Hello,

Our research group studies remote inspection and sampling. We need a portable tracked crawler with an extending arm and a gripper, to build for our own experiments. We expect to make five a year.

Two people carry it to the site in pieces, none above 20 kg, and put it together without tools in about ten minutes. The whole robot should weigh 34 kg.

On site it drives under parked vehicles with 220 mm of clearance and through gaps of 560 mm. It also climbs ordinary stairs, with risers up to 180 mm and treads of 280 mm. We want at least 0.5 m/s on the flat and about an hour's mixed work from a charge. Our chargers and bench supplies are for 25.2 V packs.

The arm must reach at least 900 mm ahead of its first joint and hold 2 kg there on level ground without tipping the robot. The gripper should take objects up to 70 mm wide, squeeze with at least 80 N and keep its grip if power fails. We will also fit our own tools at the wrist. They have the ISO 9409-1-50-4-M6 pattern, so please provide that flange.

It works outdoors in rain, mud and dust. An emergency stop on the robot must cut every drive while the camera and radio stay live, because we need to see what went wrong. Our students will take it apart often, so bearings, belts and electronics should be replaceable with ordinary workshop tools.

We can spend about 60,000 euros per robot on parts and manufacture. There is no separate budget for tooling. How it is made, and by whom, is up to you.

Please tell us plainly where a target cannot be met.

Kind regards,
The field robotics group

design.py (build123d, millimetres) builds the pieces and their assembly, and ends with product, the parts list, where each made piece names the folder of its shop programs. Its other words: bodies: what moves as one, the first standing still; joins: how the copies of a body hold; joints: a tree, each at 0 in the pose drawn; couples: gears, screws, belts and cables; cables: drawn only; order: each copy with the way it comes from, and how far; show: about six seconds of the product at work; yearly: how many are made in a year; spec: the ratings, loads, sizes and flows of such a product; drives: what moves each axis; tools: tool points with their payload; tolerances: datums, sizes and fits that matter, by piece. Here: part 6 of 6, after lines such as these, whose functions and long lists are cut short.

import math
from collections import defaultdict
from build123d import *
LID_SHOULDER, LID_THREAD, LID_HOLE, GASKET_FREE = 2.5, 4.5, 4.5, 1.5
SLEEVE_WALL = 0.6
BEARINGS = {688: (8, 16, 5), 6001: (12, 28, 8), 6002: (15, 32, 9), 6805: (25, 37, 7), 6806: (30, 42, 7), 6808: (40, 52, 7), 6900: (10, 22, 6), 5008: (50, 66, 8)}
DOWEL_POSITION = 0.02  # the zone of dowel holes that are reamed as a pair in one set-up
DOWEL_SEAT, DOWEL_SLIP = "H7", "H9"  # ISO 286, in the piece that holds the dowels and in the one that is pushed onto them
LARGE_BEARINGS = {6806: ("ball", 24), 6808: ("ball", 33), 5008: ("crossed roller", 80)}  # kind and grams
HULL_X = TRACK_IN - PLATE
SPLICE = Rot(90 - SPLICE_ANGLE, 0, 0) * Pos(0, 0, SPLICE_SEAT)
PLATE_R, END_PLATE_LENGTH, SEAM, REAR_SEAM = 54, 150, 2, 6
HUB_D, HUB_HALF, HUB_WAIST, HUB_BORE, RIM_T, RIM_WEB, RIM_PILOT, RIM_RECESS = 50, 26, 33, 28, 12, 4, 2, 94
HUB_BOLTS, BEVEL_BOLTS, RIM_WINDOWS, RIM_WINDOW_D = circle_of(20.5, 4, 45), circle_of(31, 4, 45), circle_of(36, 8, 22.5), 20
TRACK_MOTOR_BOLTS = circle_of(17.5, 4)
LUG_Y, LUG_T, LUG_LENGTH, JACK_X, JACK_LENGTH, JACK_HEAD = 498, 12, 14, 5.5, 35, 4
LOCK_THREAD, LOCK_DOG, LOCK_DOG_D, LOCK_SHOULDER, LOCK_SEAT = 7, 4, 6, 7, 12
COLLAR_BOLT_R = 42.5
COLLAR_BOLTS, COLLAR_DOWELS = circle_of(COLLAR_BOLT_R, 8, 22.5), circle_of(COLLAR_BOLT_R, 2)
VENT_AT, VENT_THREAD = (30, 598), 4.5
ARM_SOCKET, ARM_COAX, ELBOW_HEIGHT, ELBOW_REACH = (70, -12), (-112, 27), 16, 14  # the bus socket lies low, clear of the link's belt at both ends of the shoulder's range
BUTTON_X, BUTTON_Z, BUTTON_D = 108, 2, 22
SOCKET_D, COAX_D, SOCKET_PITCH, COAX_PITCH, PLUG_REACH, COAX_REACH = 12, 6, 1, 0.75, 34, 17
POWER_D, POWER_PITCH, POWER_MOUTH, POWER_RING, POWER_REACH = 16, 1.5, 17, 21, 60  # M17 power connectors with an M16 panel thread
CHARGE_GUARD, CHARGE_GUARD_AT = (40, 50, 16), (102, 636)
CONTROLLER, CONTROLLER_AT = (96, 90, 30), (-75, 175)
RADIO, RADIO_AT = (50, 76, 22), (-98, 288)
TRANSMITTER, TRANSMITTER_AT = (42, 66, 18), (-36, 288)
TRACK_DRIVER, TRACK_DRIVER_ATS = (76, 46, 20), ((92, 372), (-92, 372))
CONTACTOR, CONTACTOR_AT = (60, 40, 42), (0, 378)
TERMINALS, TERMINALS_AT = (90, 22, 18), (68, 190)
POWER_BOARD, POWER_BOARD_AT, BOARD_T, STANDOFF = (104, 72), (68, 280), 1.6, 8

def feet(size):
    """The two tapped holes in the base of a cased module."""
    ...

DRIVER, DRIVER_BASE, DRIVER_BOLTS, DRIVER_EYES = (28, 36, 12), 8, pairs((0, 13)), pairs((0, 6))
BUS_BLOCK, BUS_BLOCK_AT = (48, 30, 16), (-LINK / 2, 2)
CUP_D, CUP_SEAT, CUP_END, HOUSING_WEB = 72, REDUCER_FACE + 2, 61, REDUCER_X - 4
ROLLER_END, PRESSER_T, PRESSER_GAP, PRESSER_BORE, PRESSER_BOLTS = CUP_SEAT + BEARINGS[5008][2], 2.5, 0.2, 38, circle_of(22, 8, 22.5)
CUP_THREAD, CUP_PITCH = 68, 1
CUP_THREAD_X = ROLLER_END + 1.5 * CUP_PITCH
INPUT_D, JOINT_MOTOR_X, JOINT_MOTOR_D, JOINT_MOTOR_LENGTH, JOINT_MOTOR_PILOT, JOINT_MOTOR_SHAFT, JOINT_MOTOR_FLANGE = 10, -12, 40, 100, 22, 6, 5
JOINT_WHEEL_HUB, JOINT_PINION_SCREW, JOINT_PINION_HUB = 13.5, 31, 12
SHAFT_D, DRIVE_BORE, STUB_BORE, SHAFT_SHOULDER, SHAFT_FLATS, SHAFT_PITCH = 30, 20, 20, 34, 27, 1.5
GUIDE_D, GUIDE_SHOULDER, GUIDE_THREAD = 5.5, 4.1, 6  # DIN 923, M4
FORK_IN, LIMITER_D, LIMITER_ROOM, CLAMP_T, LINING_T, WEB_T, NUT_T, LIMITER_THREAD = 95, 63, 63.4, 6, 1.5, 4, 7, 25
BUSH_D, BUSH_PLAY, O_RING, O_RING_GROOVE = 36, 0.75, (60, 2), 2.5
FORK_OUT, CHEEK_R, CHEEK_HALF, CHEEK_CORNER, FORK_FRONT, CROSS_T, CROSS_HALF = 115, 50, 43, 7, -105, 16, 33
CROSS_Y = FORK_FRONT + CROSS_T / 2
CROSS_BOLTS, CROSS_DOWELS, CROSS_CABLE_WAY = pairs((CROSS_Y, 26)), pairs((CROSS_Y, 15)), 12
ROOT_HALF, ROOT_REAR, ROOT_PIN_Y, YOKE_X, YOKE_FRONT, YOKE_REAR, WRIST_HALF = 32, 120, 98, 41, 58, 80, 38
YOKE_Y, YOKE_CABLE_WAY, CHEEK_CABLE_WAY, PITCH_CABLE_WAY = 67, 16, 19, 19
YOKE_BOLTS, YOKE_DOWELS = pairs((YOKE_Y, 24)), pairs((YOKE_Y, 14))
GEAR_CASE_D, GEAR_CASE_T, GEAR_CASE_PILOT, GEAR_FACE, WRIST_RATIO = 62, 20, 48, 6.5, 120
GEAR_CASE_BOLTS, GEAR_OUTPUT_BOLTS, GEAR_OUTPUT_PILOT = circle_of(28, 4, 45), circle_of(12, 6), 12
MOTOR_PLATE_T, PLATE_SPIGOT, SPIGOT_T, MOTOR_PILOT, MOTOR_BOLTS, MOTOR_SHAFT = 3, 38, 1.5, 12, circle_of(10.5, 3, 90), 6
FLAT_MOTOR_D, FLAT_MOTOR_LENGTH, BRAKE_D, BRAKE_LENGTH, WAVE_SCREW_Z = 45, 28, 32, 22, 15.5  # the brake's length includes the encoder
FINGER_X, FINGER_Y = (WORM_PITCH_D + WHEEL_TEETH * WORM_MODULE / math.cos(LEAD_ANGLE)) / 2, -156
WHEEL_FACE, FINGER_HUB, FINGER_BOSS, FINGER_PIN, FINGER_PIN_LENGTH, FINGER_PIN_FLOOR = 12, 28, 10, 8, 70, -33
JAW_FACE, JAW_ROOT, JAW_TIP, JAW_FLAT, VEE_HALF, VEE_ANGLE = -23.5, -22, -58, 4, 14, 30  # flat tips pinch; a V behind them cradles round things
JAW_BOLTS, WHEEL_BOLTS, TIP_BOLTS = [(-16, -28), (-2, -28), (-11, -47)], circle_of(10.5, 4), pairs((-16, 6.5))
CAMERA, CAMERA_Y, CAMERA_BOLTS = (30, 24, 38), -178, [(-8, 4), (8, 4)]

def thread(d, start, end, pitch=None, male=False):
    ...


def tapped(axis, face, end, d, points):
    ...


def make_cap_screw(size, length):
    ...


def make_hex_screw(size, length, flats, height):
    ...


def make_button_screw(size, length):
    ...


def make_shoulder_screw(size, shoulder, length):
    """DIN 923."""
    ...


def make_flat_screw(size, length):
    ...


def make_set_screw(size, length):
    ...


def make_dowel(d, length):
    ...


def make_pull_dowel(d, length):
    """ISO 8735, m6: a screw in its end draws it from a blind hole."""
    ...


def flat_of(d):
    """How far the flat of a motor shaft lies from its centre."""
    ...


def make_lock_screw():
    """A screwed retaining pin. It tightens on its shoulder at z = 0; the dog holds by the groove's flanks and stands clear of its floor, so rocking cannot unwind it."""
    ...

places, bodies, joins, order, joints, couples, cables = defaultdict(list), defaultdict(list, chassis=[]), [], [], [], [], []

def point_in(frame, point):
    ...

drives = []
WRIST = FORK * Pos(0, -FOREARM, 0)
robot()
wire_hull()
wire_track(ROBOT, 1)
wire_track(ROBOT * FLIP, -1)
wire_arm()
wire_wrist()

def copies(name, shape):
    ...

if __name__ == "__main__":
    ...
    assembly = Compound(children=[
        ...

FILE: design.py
        *copies("Cap screw M3x10", make_cap_screw(3, 10)),  # Cap screw M3x10
        *copies("Cap screw M3x12", make_cap_screw(3, 12)),  # Cap screw M3x12
        *copies("Cap screw M3x16", make_cap_screw(3, 16)),  # Cap screw M3x16
        *copies("Cap screw M3x25", make_cap_screw(3, 25)),  # Cap screw M3x25
        *copies("Cap screw M3x28", make_cap_screw(3, 28)),  # Cap screw M3x28
        *copies("Cap screw M3x45", make_cap_screw(3, 45)),  # Cap screw M3x45
        *copies("Cap screw M4x12", make_cap_screw(4, 12)),  # Cap screw M4x12
        *copies("Cap screw M4x16", make_cap_screw(4, 16)),  # Cap screw M4x16
        *copies("Cap screw M4x20", make_cap_screw(4, 20)),  # Cap screw M4x20
        *copies("Cap screw M4x8", make_cap_screw(4, 8)),  # Cap screw M4x8
        *copies("Cap screw M5x12", make_cap_screw(5, 12)),  # Cap screw M5x12
        *copies("Cap screw M5x16", make_cap_screw(5, 16)),  # Cap screw M5x16
        *copies("Cap screw M6x10", make_cap_screw(6, 10)),  # Cap screw M6x10
        *copies("Cap screw M6x12", make_cap_screw(6, 12)),  # Cap screw M6x12
        *copies("Cap screw M6x16", make_cap_screw(6, 16)),  # Cap screw M6x16
        *copies("Cap screw M6x25", make_cap_screw(6, 25)),  # Cap screw M6x25
        *copies("Cap screw M6x30", make_cap_screw(6, 30)),  # Cap screw M6x30
        *copies("Dowel 4x10", make_dowel(4, 10)),  # Dowel 4x10
        *copies("Dowel 6x12", make_dowel(6, 12)),  # Dowel 6x12
        *copies("Dowel 6x16", make_dowel(6, 16)),  # Dowel 6x16
        *copies("Finger pin", make_pull_dowel(FINGER_PIN, FINGER_PIN_LENGTH)),  # Finger pin
        *copies("Flat screw M3x10", make_flat_screw(3, 10)),  # Flat screw M3x10
        *copies("Flat screw M3x16", make_flat_screw(3, 16)),  # Flat screw M3x16
        *copies("Flat screw M3x8", make_flat_screw(3, 8)),  # Flat screw M3x8
        *copies("Flat screw M4x12", make_flat_screw(4, 12)),  # Flat screw M4x12
        *copies("Flat screw M4x16", make_flat_screw(4, 16)),  # Flat screw M4x16
        *copies("Flat screw M5x16", make_flat_screw(5, 16)),  # Flat screw M5x16
        *copies("Hub screw M4x8", make_button_screw(4, 8)),  # Hub screw M4x8
        *copies("Hub screw M6x16", make_button_screw(6, 16)),  # Hub screw M6x16
        *copies("Jack screw M6x35", make_hex_screw(6, JACK_LENGTH, 10, JACK_HEAD)),  # Jack screw M6x35
        *copies("Lid screw", make_shoulder_screw(3, LID_SHOULDER, LID_THREAD)),  # Lid screw
        *copies("Guide screw", make_shoulder_screw(4, GUIDE_SHOULDER, GUIDE_THREAD)),  # Guide screw
        *copies("Lock screw", make_lock_screw()),  # Lock screw
        *copies("Set screw M3x3", make_set_screw(3, 3)),  # Set screw M3x3
    ])

ALUMINIUM, STRONG, SHEET = "aluminium 6061-T6", "aluminium 7075-T6", "aluminium 5052-H32"
GREY, BLACK, BRIGHT = "#363944 paint", "#15161a paint", "aluminium"
MADE = {
    (ALUMINIUM, GREY): ["Frame plate", "Track collar", "Left wall", "Right wall", "Front wall", "Rear wall", "Deck well", "Right deck well", "Drive wall", "Cable wall", "Joint housing", "Link side",
                        "Drive collar", "Cable collar", "Drive cheek", "Cable cheek", "Limiter cap", "Cross plate", "Forearm tube", "Wrist root", "Wrist cheek", "Plug panel",
                        "Drive box", "Motor cap", "Wrist housing", "Tool flange", "Hand back", "Hand housing", "Camera mount"],
    (SHEET, GREY): ["End plate", "Centre plate", "Jack cover", "Front lid", "Rear lid", "End cover", "Middle cover", "Cheek cover", "Box cover", "Wrist cover", "Root cover", "Hand cover"],
    (STRONG, GREY): ["Hull floor", "Skid plate"],
    (ALUMINIUM, "#3a3a3c aluminium"): ["Slide bed"],
    (ALUMINIUM, BLACK): ["Wheel rim", "Sprocket rim", "Gear rim", "Belt pulley", "Belt idler", "Finger plate", "Jaw"],
    (ALUMINIUM, BRIGHT): ["Axle flange", "Wheel hub", "Roller pin", "Motor block", "Jack lug", "Deck beam", "Socket block", "Link post", "Shaft sleeve", "Tube plug", "Motor plate", "Sensor clip",
                          "Seam strap", "Bearing spacer", "Drive carrier", "Bevel case", "Draw lug", "Axle slider", "Slotted block", "Finger spacer", "Gear tray", "Gearhead pad"],
    (STRONG, BRIGHT): ["Axle", "Track spigot", "Stub shaft", "Gear cup", "Presser ring", "Presser flange", "Idler hub", "Elbow sleeve"],
    ("case-hardening steel 16MnCr5", "steel"): ["Belt gear", "Belt pinion"],
    ("stainless steel 303", "stainless steel"): ["Shaft washer"],
    ("alloy steel 42CrMo4", "blackened steel"): ["Drive shaft", "Input shaft", "Clamp plate", "Worm shaft", "Tension cam"],
    ("steel C45", "blackened steel"): ["Finger tip"],
    ("phosphor bronze", "phosphor bronze"): ["Finger bush", "Limiter bush"],
    ("acetal (POM)", "black plastic"): ["Roller", "Battery cradle"],
    ("HDPE", "black plastic"): ["Bed liner"],
    ("rubber NBR", "black rubber"): ["Jaw pad", "Tip pad"],
    ("felt", "dark grey felt"): ["Sprocket seal", "Pulley seal"],
    ("foam", "dark grey foam"): ["Battery pad", "Lid gasket", "Cover gasket"],
    ("FR4", "green plastic"): ["Power board", "Wrist board"],
}
STANDARD = {"Cap screw": ("ISO4762", "blackened steel"), "Button screw": ("ISO7380", "blackened steel"), "Flat screw": ("ISO10642", "blackened steel"),
            "Hub screw": ("ISO7380", "stainless steel"), "Bright screw": ("ISO7380", "stainless steel"), "Set screw": ("ISO4026", "blackened steel"),
            "Jack screw": ("ISO4017", "stainless steel"), "Dowel": ("ISO2338", "stainless steel"), "Nut": ("ISO4032", "stainless steel"), "Thin nut": ("ISO4035", "nickel")}


def bought(name, material, finish, grams, threads=()):
    return {"bought": name, "material": material, "finish": finish, "grams": grams, **({"threads": list(threads)} if threads else {})}


def cased(name, size, finish, grams):
    return bought(name, "aluminium", finish, grams, tapped("Z", 0, 6, 3, feet(size)))


def hub_thread(size, d, hub, screw):
    return [thread(size, (0, hub / 2, -screw), (0, flat_of(d), -screw))]


def socket_threads(d, pitch, mouth, mouth_pitch=0.5):
    return [thread(d, (0, 0, 0), (0, 0, -2 * d / 3), pitch, True), thread(mouth, (0, 0, 6), (0, 0, 0.4), mouth_pitch)]


def plug_thread(mouth, pitch=0.5):
    return [thread(mouth, (0, 0, 6), (0, 0, 0.5), pitch, True)]


TRACK_MOTOR = "brushless motor 24 V 200 W with 32:1 planetary gearhead, holding brake and encoder"
JOINT_MOTOR = "brushless servo motor 24 V 100 W 0.32 N m with holding brake and encoder"
BELT_MOTOR = "brushless motor 24 V 60 W with right-angle gearhead, 2.8 N m, keyed shaft and encoder"
WRIST_MOTOR = "flat brushless motor 24 V 80 W 0.17 N m, 45 x 28, with holding brake and absolute encoder, 32 x 22"
GRIP_MOTOR = "brushless motor 24 V 12 W with 150:1 planetary gearhead, 1.5 N m, keyed shaft and encoder"
REDUCER = "strain wave reducer, high-torque cup component set without bearings, size 25, 160:1, 85 x 37: 87 N m rated, 229 peak, 408 momentary"
SLIP_RING = "capsule slip ring 22 x 65: two circuits of 25 A, a CAN pair and a 75 ohm video line"
WRIST_GEAR = "strain wave reducer size 17, 120:1, sealed, with crossed roller bearing"
WORM_SET = "matched worm gear set, module 1.5, 22:1"
MOTOR_THREADS = tapped("Z", 0, -6, 3, [(-x, y) for x, y in MOTOR_BOLTS])
BUTTON_THREAD = [thread(BUTTON_D, (0, 0, 0), (0, 0, -14), 1.5, True)]
BOUGHT = {
    "Track": bought("rubber track belt T20 x 1760, 90 wide, corded, with cleats, guide ribs and a steel nut at its pinned splice", "rubber", "#1b1a1c rubber", 1500, [thread(5, SPLICE.position, (SPLICE * Pos(0, 0, -5.1)).position)]),
    "Link belt": bought("timing belt T20 x 1020, 40 wide, teeth faced with nylon fabric, with rubber backing and a screwed splice", "rubber", "#1f1d1e rubber", 340),
    "Track motor": bought(TRACK_MOTOR, "steel", "black paint", 1050, tapped("Z", 0, -10, 4, TRACK_MOTOR_BOLTS)),
    "Track motor shaft": bought(TRACK_MOTOR, "steel", "steel", 46),
    "Track bevel wheel": bought("bevel gear module 2, 40 teeth, hardened", "steel", "steel", 170, tapped("Z", -HUB_HALF, 6 - HUB_HALF, 4, BEVEL_BOLTS)),
    "Track bevel pinion": bought("bevel pinion module 2, 20 teeth, hardened", "steel", "steel", 115),
    "Joint bevel wheel": bought("bevel gear module 1, 45 teeth, hardened", "steel", "steel", 49),
    "Joint bevel pinion": bought("bevel pinion module 1, 15 teeth, hardened", "steel", "steel", 14, hub_thread(3, JOINT_MOTOR_SHAFT, JOINT_PINION_HUB, JOINT_PINION_SCREW)),
    "Worm": bought(f"case-hardened and ground worm of a {WORM_SET}", "steel", "steel", 38),
    "Worm wheel": bought(f"throated wheel in aluminium bronze CuAl10Fe5Ni5 of a {WORM_SET}", "bronze", "phosphor bronze", 72, tapped("Z", -WHEEL_FACE / 2, WHEEL_FACE / 2, 3, WHEEL_BOLTS)),
    "Joint motor": bought(JOINT_MOTOR, "steel", "black paint", 560),
    "Joint motor shaft": bought(JOINT_MOTOR, "steel", "steel", 11),
    "Reducer case": bought(REDUCER, "steel", "steel", 190),
    "Reducer output": bought(REDUCER, "steel", "steel", 50),
    "Reducer input": bought(REDUCER, "steel", "steel", 180),
    "Slip ring stator": bought(SLIP_RING, "ABS", "black plastic", 35),
    "Slip ring rotor": bought(SLIP_RING, "ABS", "black plastic", 20),
    "Bus block": bought("distribution block 30 A with five fused branches and CAN terminals", "PA6", "light grey plastic", 35, tapped("Z", 0, 6, 3, feet(BUS_BLOCK))),
    "Belt motor": bought(BELT_MOTOR, "steel", "black paint", 380),
    "Belt motor shaft": bought(BELT_MOTOR, "steel", "steel", 12, tapped("Z", 12, 2, 4, [(0, 0)])),
    "Wrist gear case": bought(WRIST_GEAR, "steel", "steel", 250),
    "Wrist gear output": bought(WRIST_GEAR, "steel", "steel", 140, tapped("Z", -GEAR_FACE, 9 - GEAR_FACE, 4, GEAR_OUTPUT_BOLTS)),
    "Wrist gear input": bought(WRIST_GEAR, "steel", "steel", 60, hub_thread(3, MOTOR_SHAFT, 14, -WAVE_SCREW_Z)),
    "Wrist motor": bought(WRIST_MOTOR, "steel", "black paint", 265, MOTOR_THREADS),
    "Wrist motor shaft": bought(WRIST_MOTOR, "steel", "steel", 6),
    "Grip motor": bought(GRIP_MOTOR, "steel", "black paint", 145, MOTOR_THREADS),
    "Grip motor shaft": bought(GRIP_MOTOR, "steel", "steel", 5),
    "Friction lining": bought("sintered bronze friction ring 63 x 36 x 1.5 for torque limiters", "sintered bronze", "phosphor bronze", 20),
    "O-ring": {"bought": f"ORING {O_RING[0]}x{O_RING[1]}"},
    "Shoulder spring": bought("disc spring DIN 2093 A63 (63 x 31 x 3.5), set to 15 kN", "spring steel", "blackened steel", 65),
    "Elbow spring": bought("disc spring DIN 2093, 63 x 31 x 3, set to 10 kN", "spring steel", "blackened steel", 55),
    "Limiter nut": bought("shaft nut KM5, M25 x 1.5", "steel", "steel", 28, [thread(LIMITER_THREAD, (0, 0, 0), (0, 0, NUT_T), SHAFT_PITCH)]),
    "Lid screw": bought("shoulder screw DIN 923 M3, shoulder 4 x 2.5", "steel", "blackened steel", 1, [thread(3, (0, 0, -LID_SHOULDER), (0, 0, -LID_SHOULDER - LID_THREAD), male=True)]),
    "Guide screw": bought("shoulder screw DIN 923 M4, shoulder 5.5 x 4", "steel", "blackened steel", 2.3, [thread(4, (0, 0, -GUIDE_SHOULDER), (0, 0, -GUIDE_SHOULDER - GUIDE_THREAD), male=True)]),
    "Output dowel": bought("hardened dowel ISO 8734, 4 x 8", "steel", "steel", 0.8),
    "Retaining ring": {**bought("light spiral retaining ring for a 40 shaft, 1 thick", "spring steel", "blackened steel", 2.4), "flexible": True},
    "Finger pin": bought("hardened pull dowel ISO 8735, 8 x 70", "steel", "steel", 26),
    "Ring nut": bought("shaft nut KM6, M30 x 1.5", "steel", "steel", 43, [thread(SHAFT_D, (0, 0, 0), (0, 0, NUT_T), SHAFT_PITCH)]),
    "Circlip": {**bought("circlip DIN 471, 12 x 1", "spring steel", "blackened steel", 0.6), "flexible": True},
    "Encoder ring": bought("magnetic ring 46 x 34 for an absolute angle encoder", "stainless steel", "stainless steel", 25),
    "Encoder head": bought("read head of an absolute angle encoder, 5 V, 18 bit", "ABS", "black plastic", 6),
    "Servo driver": bought("CAN servo driver 24 V, 10 A, 20 A peak, with brake output", "aluminium", "#27508c plastic", 22, tapped("Z", 0, 6, 3, DRIVER_BOLTS)),
    "Track driver": cased("CAN servo driver 24 V, 15 A, 25 A peak, with brake output", TRACK_DRIVER, "#27508c paint", 130),
    "Controller": cased("embedded controller 5 V 8 W with CAN, inertial sensor and watchdog output", CONTROLLER, "aluminium", 280),
    "Data radio": cased("data radio 2.4 GHz, 12 V 3 W, with diplexer", RADIO, "aluminium", 110),
    "Video transmitter": cased("video transmitter 1.2 GHz, 12 V 4 W", TRANSMITTER, "aluminium", 70),
    "Terminal block": bought("two-rail power distribution block 80 A with a fuse for each branch", "PA6", "light grey plastic", 70, tapped("Z", 0, 6, 3, feet(TERMINALS))),
    "Contactor": bought("DC contactor 80 A with a 24 V 3 W coil", "PA6", "black plastic", 150, tapped("Z", 0, 6, 3, feet(CONTACTOR))),
    "Battery": bought("lithium-ion battery pack 25.2 V 16 Ah, 80 A, with protection, fuse, thermistor, lifting strap, a fused 5 A outlet and a fused 7.5 A charge inlet", "ABS", "#1d3f73 plastic", 3000),
    "Battery plug": bought("shrouded battery plug, keyed: 2 poles of 80 A and 3 of 10 A", "PA6", "#b3261e plastic", 30),
    "Charge guard": cased("MOSFET ideal diode module, 0.05 V at most at 4 A, with two inlets, each on a 4 A fuse", CHARGE_GUARD, "aluminium", 50),
    "Stop button": bought("latching emergency stop button, 22 mm", "ABS", "#c0281e plastic", 25, BUTTON_THREAD),
    "Main switch": bought("rotary main switch knob, 22 mm", "ABS", "black plastic", 20, BUTTON_THREAD),
    "Contact block": bought("contact block 24 V 10 A for a 22 mm operator", "PA6", "light grey plastic", 35, [thread(BUTTON_D, (0, 0, 0), (0, 0, 13), 1.5)]),
    "Bus socket": bought("angled panel socket M17, hybrid: 2 poles of 26 A and a CAN pair, key N, IP67", "zinc", "nickel", 60, [thread(POWER_D, (0, 0, 0), (0, 0, -8), POWER_PITCH, True), thread(POWER_MOUTH, (ELBOW_REACH + 6, 0, ELBOW_HEIGHT), (ELBOW_REACH, 0, ELBOW_HEIGHT), 1)]),
    "Bus plug": bought("cable plug M17, hybrid: 2 poles of 26 A and a CAN pair, key N, IP67", "zinc", "nickel", 55, plug_thread(POWER_MOUTH, 1)),
    "Phase socket": bought("panel socket M17, 3 poles of 26 A, key 1, IP67", "zinc", "nickel", 25, socket_threads(POWER_D, POWER_PITCH, POWER_MOUTH, 1)),
    "Phase plug": bought("cable plug M17, 3 poles of 26 A, key 1, IP67", "zinc", "nickel", 55, plug_thread(POWER_MOUTH, 1)),
    "Signal socket": bought("round panel socket M9, 8 poles of 1 A, keyed, IP67", "brass", "nickel", 9, socket_threads(SOCKET_D, SOCKET_PITCH, 9)),
    "Signal plug": bought("round cable plug M9, 8 poles of 1 A, keyed, IP67", "brass", "nickel", 16, plug_thread(9)),
    "Charge socket": bought("round panel socket M9, 2 poles of 4 A, keyed, IP67", "brass", "nickel", 9, socket_threads(SOCKET_D, SOCKET_PITCH, 9)),
    "Socket cap": bought("screw cap for an M9 socket, IP67", "PA6", "black plastic", 1, [thread(9, (0, 0, 6), (0, 0, 1.5), 0.5, True)]),
    "Vent": bought("flat breather vent M12 x 1, IP67", "PA6", "black plastic", 1, [thread(SOCKET_D, (0, 0, 0), (0, 0, -VENT_THREAD), SOCKET_PITCH, True)]),
    "Panel nut M16": bought("panel nut M16 x 1.5", "brass", "nickel", 3, [thread(POWER_D, (0, 0, 0), (0, 0, 3), POWER_PITCH)]),
    "Panel nut M12": bought("panel nut M12 x 1", "brass", "nickel", 1.7, [thread(SOCKET_D, (0, 0, 0), (0, 0, 2.5), SOCKET_PITCH)]),
    "Panel nut M6": bought("panel nut M6 x 0.75", "brass", "nickel", 0.5, [thread(COAX_D, (0, 0, 0), (0, 0, 2), COAX_PITCH)]),
    "Socket": bought("round panel socket M9, 4 poles of 3 A, keyed, IP67", "brass", "nickel", 9, socket_threads(SOCKET_D, SOCKET_PITCH, 9)),
    "Plug": bought("round cable plug M9, 4 poles of 3 A, keyed, IP67", "brass", "nickel", 16, plug_thread(9)),
    "Brass socket": bought("round panel socket 8 poles, M12 x 1, keyed", "brass", "brass", 9, socket_threads(SOCKET_D, SOCKET_PITCH, 9)),
    "Brass plug": bought("round cable plug 8 poles, keyed, with a saddle clamp", "brass", "brass", 16, plug_thread(9)),
    "Coax socket": bought("coaxial panel socket, M6 x 0.75", "brass", "nickel", 3, socket_threads(COAX_D, COAX_PITCH, 4.5)),
    "Coax plug": bought("coaxial cable plug", "brass", "nickel", 4, plug_thread(4.5)),
    "Sensor socket": bought("round panel socket M5, 3 poles of 1 A insulated from the shell, keyed, IP67", "brass", "nickel", 3, socket_threads(COAX_D, COAX_PITCH, 5)),
    "Sensor plug": bought("round cable plug M5, 3 poles of 1 A insulated from the shell, keyed, IP67", "brass", "nickel", 4, plug_thread(5)),
    "Lock screw": bought("knurled shoulder thumb screw M8 x 11 with dog point and nylon locking patch", "stainless steel", "blackened steel", 20, [thread(8, (0, 0, 0), (0, 0, -LOCK_THREAD), male=True)]),
    "Cable tie": {**bought("cable tie 3.6 wide, weatherproof", "PA6", "black plastic", 0.3), "flexible": True},
    "Antenna": bought("dual-band whip antenna with bulkhead base", "TPE", "black plastic", 10, [thread(COAX_D, (0, 0, 0), (0, 0, -6), COAX_PITCH, True)]),
    "Grommet": bought("rubber grommet 15 x 9", "rubber", "black rubber", 1),
    "Camera": bought("colour camera 12 V 1.5 W, powered over its coaxial lead", "ABS", "#e8eef2 plastic", 45, tapped("Z", 0, 7, 3, CAMERA_BOLTS) + [thread(12, (0, -CAMERA[1] / 2, 12), (0, 6 - CAMERA[1] / 2, 12), 0.5)]),
    "Lens": bought("board lens M12 x 0.5, 3.6 mm", "glass", "black plastic", 6, [thread(12, (0, 0, 0), (0, 0, -5), 0.5, True)]),
    "Range sensor": bought("three-wire infrared range sensor 12 V 0.3 W with a 4 to 20 mA output, insulated from its round case", "aluminium", "#d3202e paint", 16),
    "Lamp": bought("LED spot lamp 12 V 2 W with foot", "aluminium", "#5d6354 paint", 28),
    "Standoff": {"bought": f"STANDOFF M3x{STANDOFF}"},
    "Board spacer": bought("spacer 6 x 3.2 x 5", "PA6", "white plastic", 0.12),
}


def piece(name):
    kind, _, size = name.rpartition(" ")
    if name in BOUGHT:
        return BOUGHT[name]
    if kind in STANDARD:
        return {"bought": f"{STANDARD[kind][0]} {size}", "finish": STANDARD[kind][1]}
    if kind == "Cable sleeve":
        return {"bought": f"PVC sleeve {size}, wall {SLEEVE_WALL}", "material": "PVC", "finish": "black plastic"}
    if kind == "Grooved pin":
        return {"bought": f"solid grooved pin ISO 8745 {size}", "material": "stainless steel", "finish": "blackened steel"}
    if kind == "Heavy washer":
        return {"bought": f"heavy washer DIN 7349 {size}", "material": "stainless steel", "finish": "stainless steel"}
    if size in ("inner", "outer"):
        number = int(kind.split()[1])
        if number in LARGE_BEARINGS:
            rolling, grams = LARGE_BEARINGS[number]
            return bought(f"sealed {rolling} bearing {number}, " + " x ".join(map(str, BEARINGS[number])), "steel", "steel", grams / 2)
        return {"bought": f"BEARING {number}"}
    material, finish = next(key for key, names in MADE.items() if name in names)
    threads = {"threads": [thread(CUP_THREAD, (CUP_END, 0, 0), (CUP_THREAD_X + PRESSER_GAP, 0, 0), CUP_PITCH, name == "Presser ring")]} if name in ("Gear cup", "Presser ring") else {}
    return {"folder": name.lower().replace(" ", "_"), "material": material, "finish": finish, **threads}


def dowelled(face, x, points, fit):
    """A pair of dowel holes that pass through x. With the joint face they are the piece's datums."""
    axes = [[x, *point] for point in points]
    return {"datums": [face, *axes], "features": [{"at": at, "size": fit, "position": DOWEL_POSITION} for at in axes]}

TOLERANCES = {
    "Track collar": dowelled([HULL_X, 0, -COLLAR_BOLT_R], HULL_X - 3, COLLAR_DOWELS, DOWEL_SEAT),
    "Frame plate": dowelled([HULL_X, 0, PLATE_R - 5], HULL_X + 2, COLLAR_DOWELS, DOWEL_SLIP),
    "Cross plate": dowelled([FORK_IN, CROSS_Y, 0], FORK_IN - 4, CROSS_DOWELS, DOWEL_SEAT),
    "Drive cheek": dowelled([FORK_IN, CROSS_Y, 0], FORK_IN + 4, CROSS_DOWELS, DOWEL_SLIP),
    "Cable cheek": dowelled([FORK_IN, CROSS_Y, CHEEK_HALF - 5], FORK_IN + 2, CROSS_DOWELS, DOWEL_SLIP),
    "Wrist root": dowelled([YOKE_X, YOKE_Y, WRIST_HALF - 5], YOKE_X - 3, YOKE_DOWELS, DOWEL_SEAT),
    "Drive box": dowelled([YOKE_X, YOKE_Y, WRIST_HALF - 5], YOKE_X + 1, YOKE_DOWELS, DOWEL_SLIP),
    "Wrist cheek": dowelled([-YOKE_X, YOKE_Y, WRIST_HALF - 5], -YOKE_X - 2, YOKE_DOWELS, DOWEL_SLIP),
    # Walls and housings are lined up on a mandrel and bolted; the dowel holes are reamed through the walls into the housings, and the four stay a set.
    "together": [["Drive wall", "Joint housing"], ["Cable wall", "Joint housing"]],
}

product = {
    "name": "Portable tracked robot with a belted arm",
    "yearly": 5,
    "pieces": {name: piece(name) for name in places},
    "bodies": dict(bodies),
    "joins": joins,
    "joints": joints,
    "couples": couples,
    "drives": drives,
    "tools": [{"on": "Hand housing-1", "at": point_in(WRIST, (0, FINGER_Y + JAW_TIP + 15, 0)), "payload_kg": 2}],
    "cables": cables,
    "order": order,
    "tolerances": TOLERANCES,
    "show": [
        {"move": {"shoulder": 66, "elbow": -74, "wrist pitch": 10, "left finger": 37, "left track": 200, "right track": 200, "left belt": 240, "right belt": 240}, "seconds": 2},
        {"move": {"shoulder": 46, "elbow": -58, "wrist pitch": -10, "wrist roll": 80}, "seconds": 1.2},
        {"move": {"left finger": 6}, "seconds": 0.8},
        {"move": {"shoulder": 100, "elbow": -85, "wrist pitch": -15, "wrist roll": 0, "left track": -160, "right track": -160, "left belt": -190, "right belt": -190}, "seconds": 2},
    ],
    "spec": {"grams": 34000, "volts": 25.2, "size": [500, None, None]},
}
